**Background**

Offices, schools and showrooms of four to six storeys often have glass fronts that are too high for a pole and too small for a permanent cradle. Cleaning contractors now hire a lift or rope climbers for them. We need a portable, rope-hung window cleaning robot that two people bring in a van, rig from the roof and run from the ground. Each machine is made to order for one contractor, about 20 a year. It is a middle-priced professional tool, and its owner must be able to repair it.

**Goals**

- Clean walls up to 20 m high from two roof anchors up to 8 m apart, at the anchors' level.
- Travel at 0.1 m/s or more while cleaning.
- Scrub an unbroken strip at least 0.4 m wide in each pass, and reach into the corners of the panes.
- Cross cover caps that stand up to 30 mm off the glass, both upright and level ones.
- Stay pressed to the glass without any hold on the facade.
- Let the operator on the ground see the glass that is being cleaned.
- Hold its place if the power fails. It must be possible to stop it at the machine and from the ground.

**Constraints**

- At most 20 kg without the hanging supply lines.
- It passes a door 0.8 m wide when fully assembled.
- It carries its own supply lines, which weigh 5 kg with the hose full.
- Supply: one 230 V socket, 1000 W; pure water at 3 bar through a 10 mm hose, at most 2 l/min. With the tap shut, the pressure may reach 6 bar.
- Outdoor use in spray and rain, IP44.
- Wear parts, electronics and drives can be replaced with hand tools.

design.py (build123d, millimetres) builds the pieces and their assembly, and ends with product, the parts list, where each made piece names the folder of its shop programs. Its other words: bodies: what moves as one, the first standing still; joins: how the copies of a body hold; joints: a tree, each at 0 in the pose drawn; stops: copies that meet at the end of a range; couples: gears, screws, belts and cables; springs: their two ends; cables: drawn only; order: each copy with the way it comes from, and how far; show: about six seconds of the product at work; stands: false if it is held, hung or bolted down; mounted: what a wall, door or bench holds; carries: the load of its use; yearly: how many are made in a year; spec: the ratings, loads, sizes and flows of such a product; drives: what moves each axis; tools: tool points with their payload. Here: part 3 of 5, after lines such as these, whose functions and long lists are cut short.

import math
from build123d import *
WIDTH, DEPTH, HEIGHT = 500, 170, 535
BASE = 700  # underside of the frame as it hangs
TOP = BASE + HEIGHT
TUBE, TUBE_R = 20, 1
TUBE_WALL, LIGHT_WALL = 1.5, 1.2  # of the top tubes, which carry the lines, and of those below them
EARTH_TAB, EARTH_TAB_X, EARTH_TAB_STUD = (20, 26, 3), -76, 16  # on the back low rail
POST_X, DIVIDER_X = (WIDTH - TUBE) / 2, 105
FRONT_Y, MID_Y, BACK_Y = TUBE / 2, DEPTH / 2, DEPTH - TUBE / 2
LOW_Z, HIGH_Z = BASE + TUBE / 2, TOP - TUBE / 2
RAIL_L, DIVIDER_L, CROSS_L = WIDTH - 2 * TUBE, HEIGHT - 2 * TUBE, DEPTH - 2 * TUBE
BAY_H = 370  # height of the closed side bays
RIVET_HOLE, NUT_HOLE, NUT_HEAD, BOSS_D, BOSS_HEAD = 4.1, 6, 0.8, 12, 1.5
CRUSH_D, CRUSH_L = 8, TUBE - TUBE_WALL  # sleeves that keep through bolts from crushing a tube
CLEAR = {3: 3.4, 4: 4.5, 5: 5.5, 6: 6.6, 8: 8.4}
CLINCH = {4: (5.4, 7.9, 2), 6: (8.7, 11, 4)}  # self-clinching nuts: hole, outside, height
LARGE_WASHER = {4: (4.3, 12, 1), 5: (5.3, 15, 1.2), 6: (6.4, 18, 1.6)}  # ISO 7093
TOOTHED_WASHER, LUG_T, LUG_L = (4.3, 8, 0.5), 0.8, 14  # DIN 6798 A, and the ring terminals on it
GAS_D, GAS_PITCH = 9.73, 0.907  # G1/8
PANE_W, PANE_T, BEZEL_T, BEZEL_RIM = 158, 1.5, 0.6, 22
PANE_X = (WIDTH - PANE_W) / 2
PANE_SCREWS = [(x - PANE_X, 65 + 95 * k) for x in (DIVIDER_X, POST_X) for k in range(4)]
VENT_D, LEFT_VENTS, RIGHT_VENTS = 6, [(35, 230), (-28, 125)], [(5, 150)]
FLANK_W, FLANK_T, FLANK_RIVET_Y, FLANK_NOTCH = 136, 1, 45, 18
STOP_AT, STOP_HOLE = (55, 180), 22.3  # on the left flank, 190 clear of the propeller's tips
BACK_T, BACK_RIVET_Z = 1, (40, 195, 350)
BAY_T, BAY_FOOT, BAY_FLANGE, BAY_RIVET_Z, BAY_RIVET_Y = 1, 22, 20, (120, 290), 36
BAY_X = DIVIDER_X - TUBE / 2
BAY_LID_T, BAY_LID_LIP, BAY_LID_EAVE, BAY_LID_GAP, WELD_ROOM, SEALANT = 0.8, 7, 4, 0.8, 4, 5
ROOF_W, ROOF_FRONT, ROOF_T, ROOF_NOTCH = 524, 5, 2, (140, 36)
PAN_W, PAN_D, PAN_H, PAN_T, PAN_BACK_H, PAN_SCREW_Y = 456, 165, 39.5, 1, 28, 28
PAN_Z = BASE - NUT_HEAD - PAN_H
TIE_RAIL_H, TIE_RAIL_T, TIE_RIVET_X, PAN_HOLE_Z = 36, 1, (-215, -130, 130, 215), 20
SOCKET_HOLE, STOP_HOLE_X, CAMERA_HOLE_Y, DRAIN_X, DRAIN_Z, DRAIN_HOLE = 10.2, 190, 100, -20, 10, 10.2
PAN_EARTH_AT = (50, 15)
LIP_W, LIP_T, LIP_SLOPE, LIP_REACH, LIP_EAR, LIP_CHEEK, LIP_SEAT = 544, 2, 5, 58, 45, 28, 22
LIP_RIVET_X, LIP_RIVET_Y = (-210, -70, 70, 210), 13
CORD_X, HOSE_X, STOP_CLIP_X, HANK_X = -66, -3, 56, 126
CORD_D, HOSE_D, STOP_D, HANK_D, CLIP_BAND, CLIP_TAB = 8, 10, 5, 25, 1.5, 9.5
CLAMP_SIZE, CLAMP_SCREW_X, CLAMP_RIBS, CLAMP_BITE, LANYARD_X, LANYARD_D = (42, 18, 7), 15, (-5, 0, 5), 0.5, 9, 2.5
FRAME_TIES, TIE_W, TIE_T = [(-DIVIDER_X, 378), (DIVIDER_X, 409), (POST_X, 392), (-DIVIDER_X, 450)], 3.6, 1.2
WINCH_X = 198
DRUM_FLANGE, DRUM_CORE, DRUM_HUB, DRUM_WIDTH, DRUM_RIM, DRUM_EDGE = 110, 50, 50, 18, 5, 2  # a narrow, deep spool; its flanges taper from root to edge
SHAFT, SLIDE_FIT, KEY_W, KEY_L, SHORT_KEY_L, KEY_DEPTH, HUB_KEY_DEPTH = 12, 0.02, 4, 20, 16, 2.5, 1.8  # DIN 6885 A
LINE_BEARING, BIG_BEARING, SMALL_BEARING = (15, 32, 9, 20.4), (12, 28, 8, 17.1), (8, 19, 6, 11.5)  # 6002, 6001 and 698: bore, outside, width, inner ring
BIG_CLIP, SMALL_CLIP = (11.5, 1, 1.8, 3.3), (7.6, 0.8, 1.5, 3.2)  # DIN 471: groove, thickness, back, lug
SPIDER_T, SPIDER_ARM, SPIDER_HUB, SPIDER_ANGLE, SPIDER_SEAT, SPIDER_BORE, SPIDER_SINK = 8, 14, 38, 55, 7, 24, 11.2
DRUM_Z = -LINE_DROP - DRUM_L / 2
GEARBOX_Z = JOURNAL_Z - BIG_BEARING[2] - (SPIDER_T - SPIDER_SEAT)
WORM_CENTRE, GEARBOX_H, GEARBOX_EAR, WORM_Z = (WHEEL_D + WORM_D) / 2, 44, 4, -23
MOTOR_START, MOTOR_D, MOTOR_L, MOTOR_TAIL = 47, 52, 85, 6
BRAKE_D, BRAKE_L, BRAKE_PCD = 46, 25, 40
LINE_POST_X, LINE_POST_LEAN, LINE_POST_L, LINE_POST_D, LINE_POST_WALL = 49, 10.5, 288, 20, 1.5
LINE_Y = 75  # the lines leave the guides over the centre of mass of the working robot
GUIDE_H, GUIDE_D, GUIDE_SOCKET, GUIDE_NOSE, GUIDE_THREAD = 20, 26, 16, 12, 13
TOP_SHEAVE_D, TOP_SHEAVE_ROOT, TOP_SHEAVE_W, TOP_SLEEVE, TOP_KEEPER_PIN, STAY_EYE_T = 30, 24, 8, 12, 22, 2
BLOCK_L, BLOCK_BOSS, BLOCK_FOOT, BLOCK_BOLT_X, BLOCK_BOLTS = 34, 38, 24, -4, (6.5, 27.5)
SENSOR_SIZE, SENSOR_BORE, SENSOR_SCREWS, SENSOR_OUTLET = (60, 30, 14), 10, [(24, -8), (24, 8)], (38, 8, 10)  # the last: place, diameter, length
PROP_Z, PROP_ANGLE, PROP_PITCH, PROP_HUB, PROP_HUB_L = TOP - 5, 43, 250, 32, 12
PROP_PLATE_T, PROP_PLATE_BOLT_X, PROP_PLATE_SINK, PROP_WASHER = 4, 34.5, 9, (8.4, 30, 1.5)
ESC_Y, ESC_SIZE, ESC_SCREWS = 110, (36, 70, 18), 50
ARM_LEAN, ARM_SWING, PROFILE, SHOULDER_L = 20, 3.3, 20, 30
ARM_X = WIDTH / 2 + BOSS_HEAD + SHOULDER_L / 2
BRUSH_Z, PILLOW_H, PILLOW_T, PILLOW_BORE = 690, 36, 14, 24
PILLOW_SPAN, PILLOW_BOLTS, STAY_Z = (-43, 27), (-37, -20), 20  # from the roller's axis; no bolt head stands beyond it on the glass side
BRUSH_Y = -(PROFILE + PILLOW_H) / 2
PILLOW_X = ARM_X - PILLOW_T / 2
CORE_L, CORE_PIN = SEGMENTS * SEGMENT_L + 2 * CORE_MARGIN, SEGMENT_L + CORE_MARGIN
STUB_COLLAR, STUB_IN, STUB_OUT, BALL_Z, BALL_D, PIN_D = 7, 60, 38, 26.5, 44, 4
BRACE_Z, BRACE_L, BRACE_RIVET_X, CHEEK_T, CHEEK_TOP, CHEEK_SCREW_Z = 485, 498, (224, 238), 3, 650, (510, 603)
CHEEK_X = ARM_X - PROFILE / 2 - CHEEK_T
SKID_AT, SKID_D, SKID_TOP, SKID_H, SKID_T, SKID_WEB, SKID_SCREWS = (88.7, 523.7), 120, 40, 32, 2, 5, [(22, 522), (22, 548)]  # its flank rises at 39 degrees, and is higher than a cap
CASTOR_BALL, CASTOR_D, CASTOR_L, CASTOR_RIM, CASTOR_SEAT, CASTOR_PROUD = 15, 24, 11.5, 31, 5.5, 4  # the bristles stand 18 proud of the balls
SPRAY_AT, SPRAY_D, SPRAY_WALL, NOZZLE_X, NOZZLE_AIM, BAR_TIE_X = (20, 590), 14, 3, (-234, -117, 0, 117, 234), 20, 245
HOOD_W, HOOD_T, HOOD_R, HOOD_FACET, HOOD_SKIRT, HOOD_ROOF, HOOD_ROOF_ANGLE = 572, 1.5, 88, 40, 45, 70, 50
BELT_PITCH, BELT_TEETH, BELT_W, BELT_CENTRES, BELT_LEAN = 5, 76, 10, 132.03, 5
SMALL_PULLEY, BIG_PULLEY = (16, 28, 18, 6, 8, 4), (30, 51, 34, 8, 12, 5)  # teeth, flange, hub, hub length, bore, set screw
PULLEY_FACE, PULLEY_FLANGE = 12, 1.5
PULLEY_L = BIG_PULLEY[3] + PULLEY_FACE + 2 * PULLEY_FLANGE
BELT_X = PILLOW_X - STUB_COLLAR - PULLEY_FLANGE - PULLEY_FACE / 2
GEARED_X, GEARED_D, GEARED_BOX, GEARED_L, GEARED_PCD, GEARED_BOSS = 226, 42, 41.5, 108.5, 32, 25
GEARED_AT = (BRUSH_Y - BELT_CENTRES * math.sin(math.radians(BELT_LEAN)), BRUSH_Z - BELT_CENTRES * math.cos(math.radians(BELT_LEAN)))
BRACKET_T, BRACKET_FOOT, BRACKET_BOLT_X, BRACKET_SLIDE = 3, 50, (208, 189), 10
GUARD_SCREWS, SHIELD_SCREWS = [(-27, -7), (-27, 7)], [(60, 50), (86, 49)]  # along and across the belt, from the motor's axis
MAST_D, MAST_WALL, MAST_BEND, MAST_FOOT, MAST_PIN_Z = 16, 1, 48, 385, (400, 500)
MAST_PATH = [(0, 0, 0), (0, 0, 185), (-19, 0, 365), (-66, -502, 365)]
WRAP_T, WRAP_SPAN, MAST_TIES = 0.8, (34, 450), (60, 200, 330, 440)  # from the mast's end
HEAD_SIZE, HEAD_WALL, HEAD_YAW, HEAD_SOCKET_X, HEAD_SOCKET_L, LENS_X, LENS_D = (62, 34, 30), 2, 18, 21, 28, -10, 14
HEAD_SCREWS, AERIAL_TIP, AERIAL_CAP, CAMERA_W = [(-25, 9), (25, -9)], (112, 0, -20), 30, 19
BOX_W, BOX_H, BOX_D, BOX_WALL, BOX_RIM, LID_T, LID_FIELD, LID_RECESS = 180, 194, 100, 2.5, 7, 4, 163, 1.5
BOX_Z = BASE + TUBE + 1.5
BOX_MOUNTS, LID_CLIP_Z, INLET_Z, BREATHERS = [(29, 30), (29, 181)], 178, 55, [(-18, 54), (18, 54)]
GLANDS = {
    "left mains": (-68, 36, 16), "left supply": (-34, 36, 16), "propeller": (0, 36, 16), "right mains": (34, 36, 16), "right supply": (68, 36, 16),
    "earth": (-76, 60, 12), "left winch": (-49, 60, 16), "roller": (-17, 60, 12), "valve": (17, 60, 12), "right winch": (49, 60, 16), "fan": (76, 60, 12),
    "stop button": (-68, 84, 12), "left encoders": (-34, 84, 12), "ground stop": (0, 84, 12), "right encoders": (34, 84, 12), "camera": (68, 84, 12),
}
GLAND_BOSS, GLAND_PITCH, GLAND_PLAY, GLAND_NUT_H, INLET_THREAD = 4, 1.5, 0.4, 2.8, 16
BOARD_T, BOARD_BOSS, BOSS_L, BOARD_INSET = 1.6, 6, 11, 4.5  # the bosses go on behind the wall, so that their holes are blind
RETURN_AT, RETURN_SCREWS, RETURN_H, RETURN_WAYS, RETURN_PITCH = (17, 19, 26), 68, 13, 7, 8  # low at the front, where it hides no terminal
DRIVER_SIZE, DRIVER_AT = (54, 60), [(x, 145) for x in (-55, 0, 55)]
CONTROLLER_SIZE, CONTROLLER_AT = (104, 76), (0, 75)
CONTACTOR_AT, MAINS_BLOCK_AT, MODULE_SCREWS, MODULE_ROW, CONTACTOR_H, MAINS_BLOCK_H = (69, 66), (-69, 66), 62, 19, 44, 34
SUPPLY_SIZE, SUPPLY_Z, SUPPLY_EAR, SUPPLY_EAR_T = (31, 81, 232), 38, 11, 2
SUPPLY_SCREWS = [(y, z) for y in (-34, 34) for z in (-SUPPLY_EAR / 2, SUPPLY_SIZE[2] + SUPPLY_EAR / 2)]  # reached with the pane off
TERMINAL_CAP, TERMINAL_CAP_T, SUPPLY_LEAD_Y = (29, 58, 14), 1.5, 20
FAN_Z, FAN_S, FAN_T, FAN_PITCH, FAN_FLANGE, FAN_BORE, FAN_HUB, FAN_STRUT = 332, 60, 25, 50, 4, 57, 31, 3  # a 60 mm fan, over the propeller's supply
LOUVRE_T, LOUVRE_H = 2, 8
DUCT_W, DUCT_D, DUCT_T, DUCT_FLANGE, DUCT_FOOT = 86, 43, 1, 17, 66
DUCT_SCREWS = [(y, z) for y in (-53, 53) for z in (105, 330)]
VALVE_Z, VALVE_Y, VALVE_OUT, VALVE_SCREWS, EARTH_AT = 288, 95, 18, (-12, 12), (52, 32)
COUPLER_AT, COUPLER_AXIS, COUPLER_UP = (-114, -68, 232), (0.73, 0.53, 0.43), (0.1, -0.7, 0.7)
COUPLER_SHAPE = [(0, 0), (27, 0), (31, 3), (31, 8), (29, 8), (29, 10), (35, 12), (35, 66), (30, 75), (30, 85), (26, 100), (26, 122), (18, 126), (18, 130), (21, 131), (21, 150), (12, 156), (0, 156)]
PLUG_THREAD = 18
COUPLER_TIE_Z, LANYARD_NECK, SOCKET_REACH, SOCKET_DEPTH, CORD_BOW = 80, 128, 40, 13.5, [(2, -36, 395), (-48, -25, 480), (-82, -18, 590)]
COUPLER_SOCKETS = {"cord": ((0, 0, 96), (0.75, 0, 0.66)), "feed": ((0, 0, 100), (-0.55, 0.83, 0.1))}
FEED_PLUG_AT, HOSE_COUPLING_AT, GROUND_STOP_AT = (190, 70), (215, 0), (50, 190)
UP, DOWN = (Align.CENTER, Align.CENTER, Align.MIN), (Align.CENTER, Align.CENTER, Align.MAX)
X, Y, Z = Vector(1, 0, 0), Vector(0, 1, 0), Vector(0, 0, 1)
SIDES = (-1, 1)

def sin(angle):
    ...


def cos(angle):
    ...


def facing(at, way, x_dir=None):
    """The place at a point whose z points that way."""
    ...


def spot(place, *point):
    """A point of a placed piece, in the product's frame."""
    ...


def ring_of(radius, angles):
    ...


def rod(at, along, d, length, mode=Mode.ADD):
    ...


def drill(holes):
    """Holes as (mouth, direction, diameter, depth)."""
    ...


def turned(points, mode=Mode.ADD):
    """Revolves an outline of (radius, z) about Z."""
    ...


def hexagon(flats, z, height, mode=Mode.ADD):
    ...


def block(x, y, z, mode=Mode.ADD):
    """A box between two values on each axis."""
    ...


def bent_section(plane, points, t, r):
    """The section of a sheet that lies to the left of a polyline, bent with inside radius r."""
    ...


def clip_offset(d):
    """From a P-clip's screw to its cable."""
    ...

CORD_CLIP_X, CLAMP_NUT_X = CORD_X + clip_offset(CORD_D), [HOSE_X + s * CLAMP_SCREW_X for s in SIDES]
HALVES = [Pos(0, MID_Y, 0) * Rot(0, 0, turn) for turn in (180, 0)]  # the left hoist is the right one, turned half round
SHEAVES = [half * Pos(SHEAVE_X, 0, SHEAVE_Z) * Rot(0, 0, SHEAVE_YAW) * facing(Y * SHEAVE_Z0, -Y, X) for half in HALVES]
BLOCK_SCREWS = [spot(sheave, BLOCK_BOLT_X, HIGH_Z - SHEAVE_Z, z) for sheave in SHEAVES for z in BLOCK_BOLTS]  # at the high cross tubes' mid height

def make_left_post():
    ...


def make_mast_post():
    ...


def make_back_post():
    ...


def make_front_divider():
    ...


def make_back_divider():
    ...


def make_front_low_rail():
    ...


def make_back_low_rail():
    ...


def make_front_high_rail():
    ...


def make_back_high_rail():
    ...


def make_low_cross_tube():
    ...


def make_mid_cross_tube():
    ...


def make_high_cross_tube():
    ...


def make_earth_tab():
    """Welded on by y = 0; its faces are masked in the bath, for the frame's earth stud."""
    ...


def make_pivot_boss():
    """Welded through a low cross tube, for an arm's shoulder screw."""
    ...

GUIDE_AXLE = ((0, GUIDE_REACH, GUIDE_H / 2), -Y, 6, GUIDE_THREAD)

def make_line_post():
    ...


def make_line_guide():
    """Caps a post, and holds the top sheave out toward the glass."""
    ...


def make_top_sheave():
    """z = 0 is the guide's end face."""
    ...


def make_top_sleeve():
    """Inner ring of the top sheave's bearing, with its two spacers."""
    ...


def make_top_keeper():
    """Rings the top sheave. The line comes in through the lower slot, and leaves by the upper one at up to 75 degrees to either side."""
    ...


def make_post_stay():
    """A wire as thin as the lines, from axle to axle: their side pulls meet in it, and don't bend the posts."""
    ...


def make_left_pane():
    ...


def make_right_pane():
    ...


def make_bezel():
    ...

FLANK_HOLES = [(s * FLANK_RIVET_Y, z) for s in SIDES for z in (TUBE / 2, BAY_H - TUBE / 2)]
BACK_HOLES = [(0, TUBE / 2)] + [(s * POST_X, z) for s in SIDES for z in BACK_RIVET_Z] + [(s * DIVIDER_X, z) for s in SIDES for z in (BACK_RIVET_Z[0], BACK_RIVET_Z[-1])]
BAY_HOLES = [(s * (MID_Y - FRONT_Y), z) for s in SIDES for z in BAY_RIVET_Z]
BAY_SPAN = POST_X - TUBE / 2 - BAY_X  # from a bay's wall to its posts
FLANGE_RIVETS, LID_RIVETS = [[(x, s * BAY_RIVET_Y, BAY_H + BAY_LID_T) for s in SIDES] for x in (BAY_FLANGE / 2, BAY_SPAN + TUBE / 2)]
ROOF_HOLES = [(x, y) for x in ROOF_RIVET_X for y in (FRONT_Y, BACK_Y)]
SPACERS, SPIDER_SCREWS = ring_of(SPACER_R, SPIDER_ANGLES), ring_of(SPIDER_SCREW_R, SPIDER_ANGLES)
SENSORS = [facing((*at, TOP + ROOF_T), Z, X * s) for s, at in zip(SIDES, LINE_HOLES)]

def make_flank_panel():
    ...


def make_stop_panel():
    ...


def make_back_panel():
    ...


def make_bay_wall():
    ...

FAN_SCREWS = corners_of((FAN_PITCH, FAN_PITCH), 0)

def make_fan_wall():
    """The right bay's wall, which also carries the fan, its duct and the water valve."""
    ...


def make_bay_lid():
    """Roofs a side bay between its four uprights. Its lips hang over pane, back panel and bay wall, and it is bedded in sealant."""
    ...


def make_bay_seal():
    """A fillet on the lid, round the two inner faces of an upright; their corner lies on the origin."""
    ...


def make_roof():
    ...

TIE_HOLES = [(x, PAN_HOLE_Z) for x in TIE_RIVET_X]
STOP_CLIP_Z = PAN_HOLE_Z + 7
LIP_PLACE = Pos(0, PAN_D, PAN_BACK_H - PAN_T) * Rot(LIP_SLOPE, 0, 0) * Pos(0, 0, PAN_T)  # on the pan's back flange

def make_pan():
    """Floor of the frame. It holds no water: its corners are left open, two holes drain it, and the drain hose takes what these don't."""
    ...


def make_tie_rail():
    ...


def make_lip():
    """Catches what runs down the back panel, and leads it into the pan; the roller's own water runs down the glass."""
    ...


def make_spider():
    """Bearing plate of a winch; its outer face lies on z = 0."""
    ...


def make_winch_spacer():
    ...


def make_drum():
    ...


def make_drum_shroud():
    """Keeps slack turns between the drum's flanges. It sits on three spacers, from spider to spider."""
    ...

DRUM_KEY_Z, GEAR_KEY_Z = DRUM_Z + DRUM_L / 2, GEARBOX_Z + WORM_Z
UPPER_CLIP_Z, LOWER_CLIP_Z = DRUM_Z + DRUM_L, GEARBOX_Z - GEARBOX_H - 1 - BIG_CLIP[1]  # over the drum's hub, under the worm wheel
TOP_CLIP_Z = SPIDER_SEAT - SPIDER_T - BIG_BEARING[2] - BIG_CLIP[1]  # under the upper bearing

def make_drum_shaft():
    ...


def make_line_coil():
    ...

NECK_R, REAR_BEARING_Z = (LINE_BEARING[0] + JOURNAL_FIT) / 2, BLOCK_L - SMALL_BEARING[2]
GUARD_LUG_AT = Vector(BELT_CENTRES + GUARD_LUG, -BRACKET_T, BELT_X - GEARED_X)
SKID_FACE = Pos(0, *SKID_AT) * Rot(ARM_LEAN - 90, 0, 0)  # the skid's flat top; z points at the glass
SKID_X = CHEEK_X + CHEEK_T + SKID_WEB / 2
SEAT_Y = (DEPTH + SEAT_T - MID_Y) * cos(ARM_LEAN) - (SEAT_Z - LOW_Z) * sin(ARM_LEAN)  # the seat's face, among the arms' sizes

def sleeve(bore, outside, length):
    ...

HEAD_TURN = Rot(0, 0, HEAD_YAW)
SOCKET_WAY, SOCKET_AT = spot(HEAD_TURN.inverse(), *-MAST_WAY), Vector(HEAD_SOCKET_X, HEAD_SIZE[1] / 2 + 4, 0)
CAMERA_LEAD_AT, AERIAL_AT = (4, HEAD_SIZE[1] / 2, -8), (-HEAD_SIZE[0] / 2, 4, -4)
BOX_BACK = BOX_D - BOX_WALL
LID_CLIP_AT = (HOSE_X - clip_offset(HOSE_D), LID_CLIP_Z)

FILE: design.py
def make_power_supply():
    with BuildPart() as case:
        Box(*SUPPLY_SIZE, align=(Align.MIN, Align.CENTER, Align.MIN))
        chamfer(case.edges().filter_by(Axis.Z).group_by(Axis.X)[-1], 3)
        for y in range(-30, 31, 10):
            block((SUPPLY_SIZE[0] - 2, SUPPLY_SIZE[0]), (y - 2, y + 2), (14, SUPPLY_SIZE[2] - 14), Mode.SUBTRACT)  # ribs
        block((0, SUPPLY_EAR_T), (-SUPPLY_SIZE[1] / 2, SUPPLY_SIZE[1] / 2), (-SUPPLY_EAR, SUPPLY_SIZE[2] + SUPPLY_EAR))
        drill([((0, y, z), X, CLEAR[4], SUPPLY_EAR_T) for y, z in SUPPLY_SCREWS])
    return case.part


def make_terminal_cap():
    """Shuts in a power supply's screw terminals; it is bonded on, and filled with silicone round both cables."""
    (depth, width, height), t = TERMINAL_CAP, TERMINAL_CAP_T
    with BuildPart() as cap:
        with BuildSketch():
            RectangleRounded(depth, width, 3)
        extrude(amount=-height)
        offset(amount=-t, openings=cap.faces().sort_by(Axis.Z)[-1])
        drill([((0, s * SUPPLY_LEAD_Y, -height), Z, CORD_D + 0.4, t) for s in SIDES])
    return cap.part


def make_fan_frame():
    """It blows toward -z, through the wall on which it lies."""
    with BuildPart() as frame:
        with BuildSketch(Plane.XY, Plane.XY.offset(FAN_T - FAN_FLANGE)):
            RectangleRounded(FAN_S, FAN_S, 4)
        extrude(amount=FAN_FLANGE)
        Cylinder(FAN_S / 2 - 0.2, FAN_T, align=UP)
        drill([((0, 0, 0), Z, FAN_BORE, FAN_T)] + [((x, y, 0), Z, 4.3, FAN_T) for x, y in FAN_SCREWS])
        Cylinder(FAN_HUB / 2, FAN_STRUT, align=UP)
        with PolarLocations(0, 3):
            Box(FAN_BORE / 2 + 0.5, 4, FAN_STRUT, align=(Align.MIN, Align.CENTER, Align.MIN))
    return frame.part


def make_fan_rotor():
    low, high = FAN_STRUT + 0.4, FAN_T - 0.5
    with BuildPart() as rotor:
        rod(Z * low, Z, FAN_HUB, high - low)
        with Locations((0, 0, (low + high) / 2)):
            with PolarLocations(FAN_HUB / 2 - 3, 7):
                Box((FAN_BORE - FAN_HUB) / 2 + 1.5, 16, 1, rotation=(45, 0, 0), align=(Align.MIN, Align.CENTER, Align.CENTER))  # flat blades
    return rotor.part


def make_louvre():
    """Its slats overlap, and fall outward toward +x."""
    with BuildPart() as louvre:
        with Locations((0, 0, LOUVRE_H / 2)):
            with GridLocations(6, 0, 9, 1):
                Box(1, FAN_S, 10, rotation=(0, 40, 0))
        Cylinder(FAN_BORE / 2, LOUVRE_H, align=UP, mode=Mode.INTERSECT)
        turned([(FAN_BORE / 2, 0), (FAN_S / 2 - 0.2, 0), (FAN_S / 2 - 0.2, LOUVRE_H), (FAN_BORE / 2, LOUVRE_H)])
        with BuildSketch():
            RectangleRounded(FAN_S, FAN_S, 4)
            Circle(FAN_BORE / 2, mode=Mode.SUBTRACT)
        extrude(amount=LOUVRE_T)
        drill([((x, y, 0), Z, CLEAR[4], LOUVRE_T) for x, y in FAN_SCREWS])
    return louvre.part

def make_air_duct():
    """Covers the propeller's supply and the fan, which thus draws its air from the pan along the supply's ribs. The bay's lid closes its top."""
    half, t, (mount_y, mount_z) = DUCT_W / 2, DUCT_T, BOX_MOUNTS[1]
    section = [(0, half + DUCT_FLANGE), (0, half), (DUCT_D, half), (DUCT_D, -half), (0, -half), (0, -half - DUCT_FLANGE)]
    with BuildPart() as duct:
        extrude(bent_section(Plane.XY.offset(DUCT_FOOT), section, t, t), BAY_H - BAY_T - t - DUCT_FOOT, dir=Z)
        with BuildSketch(Plane.YZ):
            with Locations((LID_T + mount_y - MID_Y - DUCT_FLANGE / 2, BOX_Z - BASE + mount_z)):
                SlotCenterToCenter(DUCT_FLANGE, LARGE_WASHER[4][1] + 1)  # round a screw of the control box
        extrude(amount=t, mode=Mode.SUBTRACT)
        drill([((0, y, z), X, CLEAR[5], t) for y, z in DUCT_SCREWS])  # room for the plastic to grow
    return duct.part


VALVE_HALF, COIL_PLUG = 33, (-48, 0, -20)


def make_valve():
    """Its foot lies on x = 0; water runs along y."""
    with BuildPart() as valve:
        block((-30, 0), (-18, 18), (-12, 12))
        fillet(valve.edges().filter_by(Axis.X), 3)
        rod((-VALVE_OUT, -VALVE_HALF, 0), Y, 17, 2 * VALVE_HALF)
        rod((-30, 0, 0), -X, 30, 34)  # coil
        with Locations(COIL_PLUG):
            Box(14, 12, 8, align=UP)
        drill([((-VALVE_OUT, -VALVE_HALF, 0), Y, HOSE_D + 0.2, 16), ((-VALVE_OUT, VALVE_HALF, 0), -Y, 8.2, 16), ((-VALVE_OUT, -VALVE_HALF, 0), Y, 5, 2 * VALVE_HALF)])
        drill([((0, y, 0), -X, 4, 8) for y in VALVE_SCREWS])
    return valve.part


def make_stop_button():
    with BuildPart() as button:
        turned([(0, -FLANK_T), (11, -FLANK_T), (11, 0), (14.5, 0), (14.5, 8), (10, 9), (10, 18), (19, 19), (20, 22), (20, 27), (15, 31), (0, 32)])
    return button.part


STOP_DEPTH = 42


def make_stop_contacts():
    with BuildPart() as contacts:
        block((-15, 15), (-20, 20), (-FLANK_T, -16))
        block((-10, 10), (-20, 20), (-16, -STOP_DEPTH))
    return contacts.part


# Supply bundle


def socket_mouth(name):
    return facing(*COUPLER_SOCKETS[name]) * Pos(0, 0, SOCKET_REACH)


def make_coupler():
    """Outdoor multi-way coupler, IP44, with its lid at z = 0."""
    with BuildPart() as coupler:
        turned(COUPLER_SHAPE)
        block((8, 22), (-22, -38), (-3, 16))  # the lid's hinge
        block((-8, 4), (28, 38), (2, 30))  # its catch
        block((-42, -30), (-5, 5), (48, 56))
        rod(*COUPLER_SOCKETS["cord"], 22, SOCKET_REACH)
        rod(*COUPLER_SOCKETS["feed"], 30, SOCKET_REACH)
        rod((-7, 42, 107), X, 42, 4)  # flap
        with Locations(Location((-44, 4, 100), (90, 0, 0))):
            Torus(9, 2.5)  # hanging eye
        block((-38, -20), (1, 7), (94, 106))
        for name, d in (("cord", PLUG_THREAD), ("feed", 16)):
            with Locations(socket_mouth(name)):
                Cylinder(d / 2, SOCKET_DEPTH, align=DOWN, mode=Mode.SUBTRACT)
    return coupler.part


PLUG_L = 34


def make_mains_plug():
    with BuildPart() as plug:
        turned([(CORD_D / 2, -12), (PLUG_THREAD / 2, -12), (PLUG_THREAD / 2, 0), (13, 0), (13, 10), (8, 22), (6, PLUG_L), (CORD_D / 2, PLUG_L)])
    return plug.part


FEED_PLUG_D, FEED_PLUG_L, COUPLING_D, COUPLING_L, STATION = 44, 95, 30, 56, 72


def make_feed_plug():
    r = FEED_PLUG_D / 2
    with BuildPart() as plug:
        turned([(0, 0), (7, 0), (9, 18), (r, 30), (r, FEED_PLUG_L - 18), (18, FEED_PLUG_L - 18), (18, FEED_PLUG_L), (0, FEED_PLUG_L)])
        for s in SIDES:
            rod((s * 9.5, 0, FEED_PLUG_L), Z, 4.8, 19)  # CEE 7/7: pins 19 apart
    return plug.part


def make_hose_coupling():
    r = COUPLING_D / 2
    with BuildPart() as coupling:
        turned([(HOSE_D / 2 + 0.1, 0), (10, 0), (12, 20), (r, 22), (r, COUPLING_L), (8, COUPLING_L), (8, 32), (3.5, 32), (3.5, 16), (HOSE_D / 2 + 0.1, 16)])
    return coupling.part


def make_ground_stop():
    with BuildPart() as station:
        Box(STATION, STATION, 60, align=UP)
        fillet(station.edges().filter_by(Axis.Z), 6)
        turned([(0, 60), (14.5, 60), (14.5, 68), (10, 69), (10, 78), (20, 80), (20, 87), (15, 91), (0, 92)])
        rod((0, -STATION / 2, 20), -Y, 17, 20)
        rod((STATION / 2, 0, 30), X, 18, 8)  # start key, which springs back
        block((STATION / 2, STATION / 2 + 26), (-1, 1), (23, 37))
    return station.part


def tie(centres, width, tail=0):
    """A cable tie drawn shut round circles (x, diameter), with its head at +x."""
    ends = (min(x - d / 2 for x, d in centres), max(x + d / 2 for x, d in centres))
    with BuildPart() as strap:
        with BuildSketch():
            for grow, mode in ((TIE_T, Mode.ADD), (0, Mode.SUBTRACT)):
                (x0, d0), (x1, d1) = centres[0], centres[-1]
                r0, r1 = d0 / 2 + grow, d1 / 2 + grow
                with Locations((x0, 0)):
                    Circle(r0, mode=mode)
                if x1 != x0:
                    s = (r0 - r1) / (x1 - x0)
                    c = math.sqrt(1 - s * s)
                    with Locations((x1, 0)):
                        Circle(r1, mode=mode)
                    Polygon((x0 + r0 * s, -r0 * c), (x1 + r1 * s, -r1 * c), (x1 + r1 * s, r1 * c), (x0 + r0 * s, r0 * c), align=None, mode=mode)
        extrude(amount=width / 2, both=True)
        block((ends[1] + 0.6, ends[1] + 0.6 + width), (-0.7 * width, 0.7 * width), (-0.8 * width, 0.8 * width))
        if tail:
            with Locations(Location((ends[1] + width / 2, 0, 0), (0, 27, 0))):
                Box(tail, 1.8, 0.7 * width, align=(Align.MIN, Align.CENTER, Align.CENTER))
    return strap.part


def make_coupler_tie():
    return tie([(0, 60)], 7.6, 130)


LEAD_D = 5
LEAD_OFF = MAST_D / 2 + WRAP_T + LEAD_D / 2  # from the mast's axis to the camera's lead


def make_mast_tie():
    return tie([(0, MAST_D + 2 * WRAP_T), (LEAD_OFF, LEAD_D + 0.4)], TIE_W)


def make_mast_band():
    return tie([(0, MAST_D)], TIE_W, 22)


def make_bar_tie():
    return tie([(0, SPRAY_D)], TIE_W, 22)


def make_frame_tie():
    with BuildPart() as strap:
        with BuildSketch():
            RectangleRounded(TUBE + 2 * TIE_T, TUBE + 2 * TIE_T, TUBE_R + TIE_T)
            RectangleRounded(TUBE, TUBE, TUBE_R, mode=Mode.SUBTRACT)
        extrude(amount=TIE_W / 2, both=True)
        block((-2.5, 2.5), (TUBE / 2 + 0.6, TUBE / 2 + 0.6 + TIE_W), (-2.9, 2.9))
    return strap.part


def make_hose_clamp():
    """One of two halves, which meet on z = 0; the hose runs along y. The ribs bite into it, and a groove beside it takes the coupler's lanyard."""
    width, length, thick = CLAMP_SIZE
    with BuildPart() as half:
        Box(width, length, thick, align=UP)
        fillet(half.edges().filter_by(Axis.Z), 4)
        drill([(Y * -length / 2, Y, HOSE_D, length)] + [((s * LANYARD_X, -length / 2, 0), Y, LANYARD_D + 0.5, length) for s in SIDES])
        for y in CLAMP_RIBS:
            rod(Y * (y - 0.75), Y, HOSE_D + 1, 1.5)
        drill([(Y * -length / 2, Y, HOSE_D - 2 * CLAMP_BITE, length)] + [(X * s * CLAMP_SCREW_X, Z, CLEAR[4], thick) for s in SIDES])
        split(bisect_by=Plane.XY)
    return half.part


def make_mast_wrap():
    return sleeve(MAST_D + 0.05, MAST_D + 2 * WRAP_T, WRAP_SPAN[1] - WRAP_SPAN[0])


# Standard parts

CAP_HEAD = {3: (5.5, 2.5), 4: (7, 3), 5: (8.5, 4), 6: (10, 5), 8: (13, 6)}  # ISO 4762: head, socket
BUTTON_HEAD = {4: (7.6, 2.2, 2.5), 5: (9.5, 2.75, 3)}  # ISO 7380: head, height, socket
SUNK_HEAD = {4: (8.96, 2.5), 5: (11.2, 3)}  # ISO 10642: head, socket
LOCK_NUT = {4: (7, 3.2, 5), 5: (8, 4.7, 6.2), 8: (13, 6.8, 9.2)}  # ISO 10511: flats, hexagon, height


def shank(d, length):
    return [(0, -length), (0.39 * d, -length), (d / 2, 0.12 * d - length)]


def make_cap_screw(d, length):
    head, socket = CAP_HEAD[d]
    with BuildPart() as screw:
        turned([*shank(d, length), (d / 2, 0), (head / 2, 0), (head / 2, 0.9 * d), (head / 2 - 0.1 * d, d), (0, d)])
        hexagon(socket, 0.45 * d, d, Mode.SUBTRACT)
    return screw.part


def make_button_screw(d, length):
    head, height, socket = BUTTON_HEAD[d]
    with BuildPart() as screw:
        with BuildSketch(Plane.XZ):
            with BuildLine():
                Polyline((0.22 * head, height), (0, height), *shank(d, length), (d / 2, 0), (head / 2, 0), (head / 2, 0.15 * height))
                RadiusArc((head / 2, 0.15 * height), (0.22 * head, height), -0.6 * head)
            make_face()
        revolve(axis=Axis.Z)
        hexagon(socket, 0.4 * height, height, Mode.SUBTRACT)
    return screw.part


def make_sunk_screw(d, length):
    head, socket = SUNK_HEAD[d]
    with BuildPart() as screw:
        turned([*shank(d, length), (d / 2, (d - head) / 2), (head / 2, 0), (0, 0)])
        hexagon(socket, -0.44 * d, d, Mode.SUBTRACT)
    return screw.part


def make_tapping_screw(d, length):
    with BuildPart() as screw:
        turned([(0, -length), (0.1 * d, -length), (d / 2, 0.8 * d - length), (d / 2, 0), (0.95 * d, 0), (0.95 * d, 0.48 * d), (0.62 * d, 0.83 * d), (0, 0.83 * d)])
        with Locations((0, 0, 0.83 * d)):
            with PolarLocations(0, 2, 0, 180):
                Box(d, 0.22 * d, 0.8 * d, mode=Mode.SUBTRACT)
    return screw.part


def make_set_screw(d, length):
    with BuildPart() as screw:
        turned([*shank(d, length), (d / 2, 0), (0, 0)])
        hexagon(d / 2, -d / 2, d, Mode.SUBTRACT)
    return screw.part


def make_shoulder_screw():
    with BuildPart() as screw:
        turned([*shank(6, 11), (3, -2.6), (2.3, -2.6), (2.3, 0), (4, 0), (4, SHOULDER_L), (6.5, SHOULDER_L), (6.5, SHOULDER_L + 5), (6, SHOULDER_L + 5.5), (0, SHOULDER_L + 5.5)])
        hexagon(4, SHOULDER_L + 2.2, 4, Mode.SUBTRACT)
    return screw.part


def make_lock_nut(d):
    flats, low, height = LOCK_NUT[d]
    with BuildPart() as nut:
        hexagon(flats, 0, low)
        turned([(0, low), (0.47 * flats, low), (0.47 * flats, height - 0.5), (0.4 * flats, height), (0, height)])
        drill([((0, 0, 0), Z, d, height)])
    return nut.part


def make_clinch_nut(d):
    hole, outside, height = CLINCH[d]
    with BuildPart() as nut:
        turned([(d / 2, -0.9), (hole / 2, -0.9), (hole / 2, 0), (outside / 2, 0), (outside / 2, height), (d / 2, height)])
    return nut.part


def make_rivet_nut(grip):
    """M4, as set in a frame tube's wall."""
    r, wall = NUT_HOLE / 2, -grip
    with BuildPart() as nut:
        turned([(2, -8), (r, -8), (r, wall - 1.2), (4, wall - 1), (4, wall), (r, wall), (r, 0), (4.5, 0), (4.5, NUT_HEAD), (2.35, NUT_HEAD), (2.35, -3.5), (2, -3.5)])
    return nut.part


def make_slot_nut():
    with BuildPart() as nut:
        with BuildSketch(Plane.XZ):
            Polygon((-2.9, 1), (-2.9, 0), (-5.5, 0), (-5.5, -1.3), (-3.2, -3.6), (3.2, -3.6), (5.5, -1.3), (5.5, 0), (2.9, 0), (2.9, 1), align=None)
        extrude(amount=6, both=True)
        drill([((0, 0, 1), -Z, 5, 5)])
    return nut.part


def make_rivet(grip):
    """A 4 mm blind rivet as set, with its mandrel's stump."""
    with BuildPart() as rivet:
        turned([(0, 0.5), (1.2, 0.5), (1.2, 1.7), (2.7, 1.4), (4.2, 0.6), (4.2, 0), (2, 0), (2, -grip), (2.9, -grip - 0.3), (2.9, -grip - 1.8), (2.1, -grip - 4), (0, -grip - 4.8)])
    return rivet.part


def make_spring_pin(length):
    with BuildPart() as pin:
        turned([(1.2, -length / 2), (1.7, -length / 2), (PIN_D / 2, 0.75 - length / 2), (PIN_D / 2, length / 2 - 0.75), (1.7, length / 2), (1.2, length / 2)])
        block((-0.25, 0.25), (0, -PIN_D), (-length, length), Mode.SUBTRACT)
    return pin.part


def make_key(width, length):
    with BuildPart() as key:
        with BuildSketch():
            SlotOverall(length, width)
        extrude(amount=width)
    return key.part


def make_circlip(groove, t, back, lug):
    r = groove / 2
    with BuildPart() as ring:
        with BuildSketch():
            with Locations((0, 0.2 * back)):
                Circle(r + 0.8 * back)
            with Locations((0, -r / 2)):
                Rectangle(1.7 * r, r + lug, align=(Align.CENTER, Align.MAX))
            Circle(r + lug, mode=Mode.INTERSECT)
            Circle(r, mode=Mode.SUBTRACT)
            Rectangle(0.5 * r, 2 * groove, align=(Align.CENTER, Align.MAX), mode=Mode.SUBTRACT)
            with Locations(*ring_of(r + lug / 2, (-63, -117))):
                Circle(0.11 * r + 0.2, mode=Mode.SUBTRACT)
        extrude(amount=t)
    return ring.part


def make_inner_ring(bearing):
    return sleeve(bearing[0], bearing[3], bearing[2])


def make_outer_ring(bearing):
    _, outside, width, inner = bearing
    r, lip, land = outside / 2, inner / 2 + 0.05, outside / 2 - 0.17 * (outside - bearing[0])
    with BuildPart() as ring:
        turned([(lip, 0.3), (land, 0.3), (land, 0), (r - 0.3, 0), (r, 0.3), (r, width - 0.3), (r - 0.3, width), (land, width), (land, width - 0.3), (lip, width - 0.3)])
    return ring.part


GLAND_SIZE = {12: (15, 22, 6.5), 16: (19, 25, 9)}  # flats, height, bore


def make_gland(d):
    flats, height, bore = GLAND_SIZE[d]
    with BuildPart() as gland:
        turned([(0, -8), (d / 2, -8), (d / 2, 5.5), (0.5 * flats, 5.5), (0.5 * flats, height - 5), (0.4 * flats, height), (0, height)])
        hexagon(flats, 0, 3.5)
        hexagon(flats, 7, height - 13)
        drill([((0, 0, -8), Z, bore, height + 8)])
    return gland.part


def make_thin_nut(d, flats, height):
    with BuildPart() as nut:
        hexagon(flats, 0, height)
        drill([((0, 0, 0), Z, d, height)])
    return nut.part


def make_gland_nut(d):
    return make_thin_nut(d, GLAND_SIZE[d][0], GLAND_NUT_H)


ELBOW_RISE, ELBOW_REACH, CORD_END = 13, 26, 13


def elbow(thread, thread_l, flats, body, rise, reach, bore, socket):
    with BuildPart() as fitting:
        rod((0, 0, -thread_l), Z, thread, thread_l + 5)
        hexagon(flats, 0, 4)
        rod((0, 0, 4), Z, body - 2, rise - 4)
        with Locations((0, 0, rise)):
            Box(body, body, body)
        rod((0, 0, rise), X, body - 1, reach)
        drill([((0, 0, -thread_l), Z, bore, thread_l + rise + bore / 2), ((reach, 0, rise), -X, bore - 0.5, reach), ((reach, 0, rise), -X, socket, 14)])
    return fitting.part


def make_inlet_gland():
    return elbow(INLET_THREAD, 8, 19, 17, ELBOW_RISE, ELBOW_REACH, 9, 9)


WATER_RISE, WATER_REACH = 15, 23.5


def make_water_elbow():
    return elbow(GAS_D, 8, 13, 14, WATER_RISE, WATER_REACH, 5.6, 8.2)


def make_water_plug():
    with BuildPart() as plug:
        turned([*shank(GAS_D, 8), (GAS_D / 2, 0), (7, 0), (7, 3), (0, 3)])
        hexagon(5, -2, 5, Mode.SUBTRACT)
    return plug.part


def make_nozzle():
    with BuildPart() as nozzle:
        turned([(0, -3.5), (3, -3.5), (3, 0), (4, 0), (4, 8), (3, 10), (0, 10)])
        hexagon(10, 0, 4)
        drill([((0, 0, -3.5), Z, 3, 10), ((0, 0, 0), Z, 1, 10)])
        block((-4, 4), (-0.5, 0.5), (8.5, 10), Mode.SUBTRACT)  # fan slit
    return nozzle.part


NIPPLE_L = 20


def make_drain_nipple():
    with BuildPart() as nipple:
        turned([(2.5, -7), (5, -7), (5, 0), (4.2, 4), (3.4, 4), (3.4, 12), (4, 12), (3.2, NIPPLE_L), (2.5, NIPPLE_L)])
        hexagon(14, 0, 4)
        drill([((0, 0, -7), Z, 5, 12)])
    return nipple.part


def make_drain_nut():
    return make_thin_nut(10, 14, 4)


SOCKET_FACE, SOCKET_TAIL, SOCKET_MATE, SOCKET_NUT, CABLE_PLUG_L, PLUG_RISE = 3, 12, 7, (10, 12, 2.5), 26, 12  # M8 connector, IEC 61076-2-104


def make_panel_socket():
    with BuildPart() as socket:
        turned([(0, -SOCKET_TAIL), (SOCKET_NUT[0] / 2, -SOCKET_TAIL), (SOCKET_NUT[0] / 2, 0), (6.5, 0), (6.5, SOCKET_FACE - 0.4), (6.1, SOCKET_FACE), (4, SOCKET_FACE),
                (4, SOCKET_FACE - SOCKET_MATE), (0, SOCKET_FACE - SOCKET_MATE)])
    return socket.part


def make_cable_plug():
    with BuildPart() as plug:
        turned([*shank(8, SOCKET_MATE - 1), (4, 0), (5, 0), (5, 8), (4.3, 8.5), (4.6, 18), (3.4, CABLE_PLUG_L), (0, CABLE_PLUG_L)])
    return plug.part


def make_elbow_plug():
    with BuildPart() as plug:
        turned([*shank(8, SOCKET_MATE - 1), (4, 0), (5, 0), (5, 7), (4.6, 7.5), (4.6, PLUG_RISE + 3), (3, PLUG_RISE + 4.5), (0, PLUG_RISE + 4.5)])
        rod(Z * PLUG_RISE, X, 8, CABLE_PLUG_L)
    return plug.part


def make_breather(grip):
    r, catch = VENT_D / 2 - 0.1, -grip - 0.3
    with BuildPart() as vent:
        turned([(0, 1), (r - 0.7, 1), (r - 0.7, catch - 2.5), (r - 0.2, catch - 2.5), (r + 0.4, catch - 0.3), (r + 0.4, catch), (r, catch), (r, 0), (4.2, 0), (4.2, 1.2), (3, 2), (0, 2)])
        with PolarLocations(0, 2, 0, 180):
            Box(2 * VENT_D, 1.5, VENT_D, align=DOWN, mode=Mode.SUBTRACT)  # four sprung legs
    return vent.part


def make_p_clip(d):
    """Its screw stands on the origin, and the cable runs along y."""
    r = d / 2 + CLIP_BAND
    with BuildPart() as clip:
        with BuildSketch(Plane.XZ):
            with Locations((-6, 0)):
                Rectangle(clip_offset(d) + 6, CLIP_BAND, align=(Align.MIN, Align.MIN))
            with Locations((clip_offset(d), r + 0.1)):
                Circle(r)
                Circle(d / 2, mode=Mode.SUBTRACT)
        extrude(amount=6, both=True)
        drill([((0, 0, 0), Z, 5.3, CLIP_BAND)])
    return clip.part


def make_earth_lug():
    with BuildPart() as lug:
        with BuildSketch():
            Circle(4)
            Rectangle(12, 4, align=(Align.MIN, Align.CENTER))
            Circle(2.15, mode=Mode.SUBTRACT)
        extrude(amount=LUG_T)
        block((LUG_L / 2, LUG_L), (-2, 2), (0, 4))
    return lug.part


def make_toothed_washer():
    with BuildPart() as washer:
        add(sleeve(*TOOTHED_WASHER))
        with PolarLocations(TOOTHED_WASHER[1] / 2, 11):
            Box(2, 0.3, TOOTHED_WASHER[2], align=UP, mode=Mode.SUBTRACT)
    return washer.part


# Where the groups stand

WINCHES = [half * Pos(WINCH_X, 0, TOP) for half in HALVES]
GEARBOXES = [winch * Pos(0, 0, GEARBOX_Z) for winch in WINCHES]
MOTORS = [gearbox * facing((-MOTOR_START, -WORM_CENTRE, WORM_Z), -X, -Y) for gearbox in GEARBOXES]
BRAKES = [motor * Pos(0, 0, MOTOR_L) for motor in MOTORS]
MOTOR_ENCODERS = [brake * Pos(0, 0, BRAKE_L) for brake in BRAKES]
LINE_POSTS = [Pos(s * LINE_POST_X, FRONT_Y, TOP) * Rot(0, s * LINE_POST_LEAN, 0) for s in SIDES]
GUIDES = [post * Pos(0, 0, LINE_POST_L - GUIDE_SOCKET) for post in LINE_POSTS]
TOP_SHEAVES = [guide * facing(GUIDE_AXLE[0], Y, -X) for guide in GUIDES]
LINE_ENCODERS = [sheave * Pos(0, 0, BLOCK_L) for sheave in SHEAVES]
PROP_PLATE = facing((0, 0, PROP_Z), -Y, X)
OUTRUNNER = PROP_PLATE * Pos(0, 0, PROP_PLATE_T)
PAN = Pos(0, 0, PAN_Z)
BAYS = [Pos(-BAY_X, MID_Y, BASE) * Rot(0, 0, 180), Pos(BAY_X, MID_Y, BASE)]
PANES = [Pos(-PANE_X, -NUT_HEAD - PANE_T / 2, BASE) * Rot(0, 0, 180), Pos(PANE_X, -NUT_HEAD - PANE_T / 2, BASE)]
BOX = Pos(0, LID_T, BOX_Z)
DRIVERS = [BOX * facing((x, BOX_BACK - BOARD_BOSS, z), -Y, X) for x, z in DRIVER_AT]
CONTROLLER, CONTACTOR, MAINS_BLOCK = [BOX * facing((x, BOX_BACK - BOARD_BOSS, z), -Y, X) for x, z in (CONTROLLER_AT, CONTACTOR_AT, MAINS_BLOCK_AT)]
RETURN_BLOCK = BOX * facing(RETURN_AT, -Y, Z)
FAN, LOUVRE = BAYS[1] * facing((0, 0, FAN_Z), X, -Z), BAYS[1] * facing((-BAY_T, 0, FAN_Z), -X, -Z)
INLET = facing((CORD_X, 0, BOX_Z + INLET_Z), -Y, -Z)
VALVE = Pos(BAY_X - BAY_T, VALVE_Y, BASE + VALVE_Z)
ESC, STOP = Pos(0, ESC_Y, TOP), facing((-WIDTH / 2 - FLANK_T, STOP_AT[0], BASE + STOP_AT[1]), -X, Y)
EARTHS = [*[bay * facing((0, *EARTH_AT), X, -Z) for bay in BAYS], PAN * facing((PAN_EARTH_AT[0], PAN_D - PAN_T, PAN_EARTH_AT[1]), -Y, X),
          facing((EARTH_TAB_X, DEPTH - TUBE - EARTH_TAB_STUD, LOW_Z - EARTH_TAB[2] / 2), -Z, -Y)]  # both bay walls, pan, frame
LUG_TURNS = [(0, -40), (0, -40), (0,), (20, -60)]  # each wire has a lug of its own
LUGS = [[stud * Pos(0, 0, TOOTHED_WASHER[2] + k * LUG_T) * Rot(0, 0, turn) for k, turn in enumerate(turns)] for stud, turns in zip(EARTHS, LUG_TURNS)]
SOCKETS = [PAN * facing((STOP_HOLE_X, -TIE_RAIL_T, PAN_HOLE_Z), -Y, -X), PAN * facing((PAN_W / 2, CAMERA_HOLE_Y, PAN_HOLE_Z), X)]  # ground stop, camera
CLAMP = facing((HOSE_X, -NUT_HEAD - CLAMP_SIZE[2], LOW_Z), -Y, X)
ARMS = Pos(0, MID_Y, LOW_Z) * Rot(-ARM_LEAN, 0, 0)
BELT_WAY = (0, sin(BELT_LEAN), cos(BELT_LEAN))
STUBS = [ARMS * facing((s * PILLOW_X, BRUSH_Y, BRUSH_Z), X * s, BELT_WAY) for s in SIDES]
CORE = STUBS[1] * Pos(0, 0, -STUB_COLLAR - CORE_L)
GEARED = ARMS * facing((-GEARED_X, *GEARED_AT), -X, Z)
DRIVE = ARMS * facing((-GEARED_X, *GEARED_AT), -X, BELT_WAY)
MOTOR_PULLEY = DRIVE * Pos(0, 0, BELT_X - GEARED_X - PULLEY_FACE / 2 - PULLEY_FLANGE - SMALL_PULLEY[3])
ROLLER_PULLEY = STUBS[0] * Pos(0, 0, -STUB_COLLAR - PULLEY_L)
SKIDS = [ARMS * Pos(s * SKID_X, 0, 0) for s in SIDES]
CASTORS = [skid * SKID_FACE * Pos(0, 0, -CASTOR_SEAT) for skid in SKIDS]
SPRAY = ARMS * Pos(0, *SPRAY_AT) * Rot(-NOZZLE_AIM, 0, 0)
WATER_ELBOW = ARMS * facing((-CHEEK_X - CHEEK_T, *SPRAY_AT), -X, -Z)
RODS = [ARMS * facing((s * DIVIDER_X, SEAT_Y, BRACE_Z), Y) for s in SIDES]
MAST = Pos(POST_X, FRONT_Y, BASE + MAST_FOOT)
MAST_END = spot(MAST, *MAST_PATH[-1])
HEAD = Pos(MAST_END) * HEAD_TURN * Pos(-SOCKET_AT)
COUPLER = facing(COUPLER_AT, COUPLER_AXIS, Vector(COUPLER_AXIS).cross(Vector(COUPLER_UP)).cross(Vector(COUPLER_AXIS)))
MAINS_PLUG, FEED_SOCKET = COUPLER * socket_mouth("cord"), COUPLER * socket_mouth("feed")
FEED_PLUG, HOSE_COUPLING = facing((*FEED_PLUG_AT, FEED_PLUG_D / 2), (1, 1, 0), (1, -1, 0)), facing((*HOSE_COUPLING_AT, COUPLING_D / 2), (1, 0.5, 0))
GROUND_STOP = Pos(*GROUND_STOP_AT, 0)
CLIP_Y = {d: -d / 2 - CLIP_BAND - 0.1 for d in (CORD_D, HOSE_D, STOP_D)}


def make_mains_cord():
    """The robot's own short cord, as it hangs with the coupler on its plug."""
    root, neck, mouth = spot(MAINS_PLUG, 0, 0, -12), spot(MAINS_PLUG, 0, 0, PLUG_L), spot(INLET, ELBOW_REACH, 0, ELBOW_RISE)
    below, above = [Vector(CORD_X, CLIP_Y[CORD_D] - NUT_HEAD, LOW_Z + s * 6) for s in SIDES]
    with BuildPart() as cord:
        with BuildLine():
            Line(root, neck)
            Spline(neck, *CORD_BOW, below, tangents=(neck - root, Z))
            Line(below, above)
            Spline(above, mouth, tangents=(Z, Z))
            Line(mouth, spot(INLET, CORD_END, 0, ELBOW_RISE))
        with BuildSketch(Plane(root, z_dir=neck - root)):
            Circle(CORD_D / 2)
        sweep()
    return cord.part


if __name__ == "__main__":
    mid_z, pane_face, lid_face = BASE + HEIGHT / 2, -NUT_HEAD - PANE_T - BEZEL_T, -LID_T
    pane_holes = [(s * (PANE_X + x), BASE + z) for s in SIDES for x, z in PANE_SCREWS]
    pan_holes = [(s * POST_X, MID_Y + k * PAN_SCREW_Y) for s in SIDES for k in SIDES]
    ends = [Pos(-POST_X, MID_Y, 0) * Rot(0, 0, 180), Pos(POST_X, MID_Y, 0)]
    spiders = [winch * place for winch in WINCHES for place in (Pos(0, 0, GEARBOX_Z), Rot(180, 0, 0))]
    drum_bearings = [spider * Pos(0, 0, SPIDER_T - SPIDER_SEAT) for spider in spiders]
    sheave_bearings = [sheave * Pos(0, 0, REAR_BEARING_Z) for sheave in SHEAVES]
    key_floor = SHAFT / 2 - KEY_DEPTH
    pillow_bolts = [ARMS * facing((s * ARM_X, PROFILE / 2, BRUSH_Z + z), Y) for z in PILLOW_BOLTS for s in SIDES]
    stay_bolts = [ARMS * facing((s * ARM_X, -PROFILE / 2, BRUSH_Z + STAY_Z), Y) for s in SIDES]
    hood_screws = [ARMS * facing((s * ARM_X, BRUSH_Y - HOOD_R - HOOD_T, BRUSH_Z + STAY_Z), -Y) for s in SIDES]
    bracket_bolts = [ARMS * facing((-x, -TUBE / 2 - BRACKET_T, BRACE_Z), -Y) for x in BRACKET_BOLT_X]
    cheek_screws = [ARMS * facing((s * CHEEK_X, 0, z), X * -s, Y) for s in SIDES for z in CHEEK_SCREW_Z]
    prop_bolts = [PROP_PLATE * Pos(s * PROP_PLATE_BOLT_X, HIGH_Z - PROP_Z, PROP_PLATE_T) for s in SIDES]
    block_bolts = [Pos(at.X, at.Y, TOP + ROOF_T) for at in BLOCK_SCREWS]
    sensor_screws = [sensor * Pos(x, y, SENSOR_SIZE[2]) for sensor in SENSORS for x, y in SENSOR_SCREWS]
    fan_screws, duct_screws = [LOUVRE * Pos(x, y, LOUVRE_T) for x, y in FAN_SCREWS], [BAYS[1] * facing((DUCT_T, y, z), X) for y, z in DUCT_SCREWS]
    bay_corners = [Pos(x, s * CROSS_L / 2, BAY_H + BAY_LID_T) * Rot(0, 0, 90 * k) for k, (x, s) in enumerate(((TUBE, -1), (BAY_SPAN, -1), (BAY_SPAN, 1), (TUBE, 1)))]
    skid_bolts = [ARMS * facing((s * (SKID_X + SKID_WEB / 2), y, z), X * s) for s in SIDES for y, z in SKID_SCREWS]

    box_mounts = [BOX * facing((s * BAY_X, y, z), X * s, -Y) for s in SIDES for y, z in BOX_MOUNTS]
    encoders, mast_rise = MOTOR_ENCODERS + LINE_ENCODERS, (Vector(MAST_PATH[2]) - Vector(MAST_PATH[1])).normalized()
    guard_screws = [Pos(x, y, CHEEK_X + CHEEK_T - GEARED_X) for x, y in SHIELD_SCREWS] + [facing((x, y, 0), -Z) for x, y in GUARD_SCREWS] + [facing(GUARD_LUG_AT, -Y)]
    crush_sleeves = [bolt * Pos(0, 0, -plate - CRUSH_L) for bolts, plate in ((block_bolts, ROOF_T + TUBE_WALL), (prop_bolts, PROP_PLATE_T), (bracket_bolts, BRACKET_T)) for bolt in bolts]
    rail_nuts = [facing((x, 0, LOW_Z), -Y, -X) for x in (CORD_CLIP_X, *CLAMP_NUT_X)] + [facing((HANK_X, 0, HIGH_Z), -Y, -Z)]
    cord_clip, hank_clip = [nut * Pos(0, 0, NUT_HEAD) for nut in (rail_nuts[0], rail_nuts[-1])]
    lid_clip, stop_clip = BOX * facing((LID_CLIP_AT[0], lid_face, LID_CLIP_AT[1]), -Y, X), PAN * facing((STOP_CLIP_X, -TIE_RAIL_T, STOP_CLIP_Z), -Y, -Z)
    glands = {size: [BOX * facing((x, y, 0), -Z, Y) for x, y, d in GLANDS.values() if d == size] for size in GLAND_SIZE}
    drain = PAN * facing((DRAIN_X, PAN_D, DRAIN_Z), Y)
    aerial_way = Vector(AERIAL_TIP) - Vector(AERIAL_AT[0] - 14, AERIAL_AT[1], -HEAD_SIZE[2] / 2 - 4)

    def nut_for(bolt, grip):
        return bolt * Pos(0, 0, -grip) * Rot(180, 0, 0)

    def copies(piece, places):
        return [place * piece for place in places]

    assembly = Compound(children=[
        # frame
        Pos(0, FRONT_Y, LOW_Z) * make_front_low_rail(),  # Front low rail-1
        Pos(0, BACK_Y, LOW_Z) * make_back_low_rail(),  # Back low rail-1
        Pos(0, FRONT_Y, HIGH_Z) * make_front_high_rail(),  # Front high rail-1
        Pos(0, BACK_Y, HIGH_Z) * make_back_high_rail(),  # Back high rail-1
        Pos(-POST_X, FRONT_Y, mid_z) * make_left_post(),  # Left post-1
        Pos(POST_X, FRONT_Y, mid_z) * make_mast_post(),  # Mast post-1
        *copies(make_back_post(), [Pos(s * POST_X, BACK_Y, mid_z) for s in SIDES]),  # Back post
        *copies(make_front_divider(), [Pos(s * DIVIDER_X, FRONT_Y, mid_z) for s in SIDES]),  # Front divider
        *copies(make_back_divider(), [Pos(s * DIVIDER_X, BACK_Y, mid_z) for s in SIDES]),  # Back divider
        *copies(make_low_cross_tube(), [Pos(0, 0, LOW_Z) * end for end in ends]),  # Low cross tube
        *copies(make_mid_cross_tube(), [Pos(0, 0, BASE + BAY_H - TUBE / 2) * end for end in ends]),  # Mid cross tube
        *copies(make_high_cross_tube(), [half * Pos(DIVIDER_X, 0, HIGH_Z) for half in HALVES]),  # High cross tube
        *copies(make_line_post(), [LINE_POSTS[0] * Rot(0, 0, 180), LINE_POSTS[1]]),  # Line post
        *copies(make_line_guide(), GUIDES),  # Line guide
        *copies(make_top_keeper(), TOP_SHEAVES),  # Top keeper
        *copies(make_spring_pin(24), [place * facing((0, 0, -TOP_KEEPER_PIN), Y) for place in TOP_SHEAVES]),  # Keeper pin
        *copies(make_top_sheave(), TOP_SHEAVES),  # Top sheave
        *copies(make_top_sleeve(), TOP_SHEAVES),  # Top sleeve
        facing((0, LINE_Y + (TOP_SLEEVE + STAY_EYE_T) / 2, TOP_SHEAVES[0].position.Z), Y, X) * make_post_stay(),  # Post stay-1
        *copies(make_cap_screw(6, 25), [place * Pos(0, 0, TOP_SLEEVE + STAY_EYE_T) for place in TOP_SHEAVES]),  # Top bolt
        *copies(make_spring_pin(24), [guide * facing((0, 0, GUIDE_SOCKET / 2), X) for guide in GUIDES]),  # Guide pin
        *copies(make_rivet_nut(LIGHT_WALL), [facing((x, 0, z), -Y) for x, z in pane_holes] + [facing((x, y, BASE), -Z) for x, y in pan_holes] + rail_nuts[:-1]),  # Rivet nut
        rail_nuts[-1] * make_rivet_nut(TUBE_WALL),  # Hank nut-1
        Pos(EARTH_TAB_X, DEPTH - TUBE, LOW_Z) * make_earth_tab(),  # Earth tab-1
        *copies(make_pivot_boss(), [facing((s * WIDTH / 2, MID_Y, LOW_Z), X * s) for s in SIDES]),  # Pivot boss
        # covers
        Pos(0, 0, TOP) * make_roof(),  # Roof-1
        *copies(make_rivet(ROOF_T + TUBE_WALL), [Pos(x, y, TOP + ROOF_T) for x, y in ROOF_HOLES]),  # Roof rivet
        BAYS[0] * make_bay_wall(),  # Bay wall-1
        BAYS[1] * make_fan_wall(),  # Fan wall-1
        *copies(make_rivet(BAY_T + LIGHT_WALL), [bay * facing((-BAY_T, y, z), -X) for bay in BAYS for y, z in BAY_HOLES]),  # Bay rivet
        *copies(make_bay_lid(), BAYS),  # Bay lid
        *copies(make_rivet(BAY_LID_T + LIGHT_WALL), [bay * Pos(at) for bay in BAYS for at in LID_RIVETS]),  # Lid rivet
        *copies(make_rivet(BAY_LID_T + BAY_T), [bay * Pos(at) for bay in BAYS for at in FLANGE_RIVETS]),  # Flange rivet
        *copies(make_bay_seal(), [bay * corner for bay in BAYS for corner in bay_corners]),  # Bay seal
        PANES[0] * make_left_pane(),  # Left pane-1
        PANES[1] * make_right_pane(),  # Right pane-1
        *copies(make_breather(PANE_T), [facing(spot(place, x, 0, z) - Y * (PANE_T / 2), -Y) for place, vents in zip(PANES, (LEFT_VENTS, RIGHT_VENTS)) for x, z in vents]),  # Pane breather
        *copies(make_bezel(), [Pos(0, -(PANE_T + BEZEL_T) / 2, 0) * place for place in PANES]),  # Bezel
        *copies(make_button_screw(4, 16), [facing((x, pane_face, z), -Y) for x, z in pane_holes]),  # Pane screw
        ends[0] * Pos(TUBE / 2, 0, BASE) * make_stop_panel(),  # Stop panel-1
        ends[1] * Pos(TUBE / 2, 0, BASE) * make_flank_panel(),  # Flank panel-1
        *copies(make_rivet(FLANK_T + LIGHT_WALL), [end * facing((TUBE / 2 + FLANK_T, y, BASE + z), X) for end in ends for y, z in FLANK_HOLES]),  # Flank rivet
        Pos(0, DEPTH, BASE) * make_back_panel(),  # Back panel-1
        *copies(make_rivet(BACK_T + LIGHT_WALL), [facing((x, DEPTH + BACK_T, BASE + z), Y) for x, z in BACK_HOLES]),  # Back rivet
        PAN * make_pan(),  # Pan-1
        *copies(make_button_screw(4, 12), [facing((x, y, BASE - NUT_HEAD - PAN_T), -Z) for x, y in pan_holes]),  # Pan screw
        PAN * make_tie_rail(),  # Tie rail-1
        *copies(make_rivet(TIE_RAIL_T + PAN_T), [PAN * facing((x, -TIE_RAIL_T, z), -Y) for x, z in TIE_HOLES]),  # Tie rail rivet
        PAN * LIP_PLACE * make_lip(),  # Lip-1
        *copies(make_rivet(LIP_T + PAN_T), [PAN * LIP_PLACE * Pos(x, LIP_RIVET_Y, LIP_T) for x in LIP_RIVET_X]),  # Lip rivet
        *copies(make_panel_socket(), SOCKETS),  # Panel socket
        *copies(make_thin_nut(*SOCKET_NUT), [nut_for(SOCKETS[0], TIE_RAIL_T + PAN_T), nut_for(SOCKETS[1], PAN_T)]),  # Socket nut
        SOCKETS[0] * Pos(0, 0, SOCKET_FACE) * make_elbow_plug(),  # Elbow plug-1
        SOCKETS[1] * Pos(0, 0, SOCKET_FACE) * make_cable_plug(),  # Cable plug-1
        drain * make_drain_nipple(),  # Drain nipple-1
        nut_for(drain, PAN_T) * make_drain_nut(),  # Drain nut-1
        # winches
        *copies(make_spider(), spiders),  # Spider
        *copies(make_winch_spacer(), [gearbox * Pos(x, y, SPIDER_T) for gearbox in GEARBOXES for x, y in SPACERS]),  # Winch spacer
        *copies(make_sunk_screw(5, 16), [spider * facing((x, y, 0), -Z) for spider in spiders for x, y in SPACERS]),  # Spacer screw
        *copies(make_outer_ring(BIG_BEARING), drum_bearings),  # Drum bearing outer
        *copies(make_inner_ring(BIG_BEARING), drum_bearings),  # Drum bearing inner
        *copies(make_drum_shaft(), WINCHES),  # Drum shaft
        *copies(make_drum(), [winch * Pos(0, 0, DRUM_Z) for winch in WINCHES]),  # Drum
        *copies(make_line_coil(), [winch * Pos(0, 0, DRUM_Z + DRUM_RIM) for winch in WINCHES]),  # Line coil
        *copies(make_drum_shroud(), [winch * Pos(0, 0, DRUM_Z) for winch in WINCHES]),  # Drum shroud
        *copies(make_key(KEY_W, KEY_L), [winch * facing((key_floor, 0, DRUM_KEY_Z), X, Z) for winch in WINCHES]),  # Drum key
        *copies(make_key(KEY_W, KEY_L), [winch * facing((key_floor, 0, GEAR_KEY_Z), X, Z) for winch in WINCHES]),  # Gear key
        *copies(make_circlip(*BIG_CLIP), [winch * Pos(0, 0, z) for winch in WINCHES for z in (UPPER_CLIP_Z, TOP_CLIP_Z, LOWER_CLIP_Z)]),  # Drum circlip
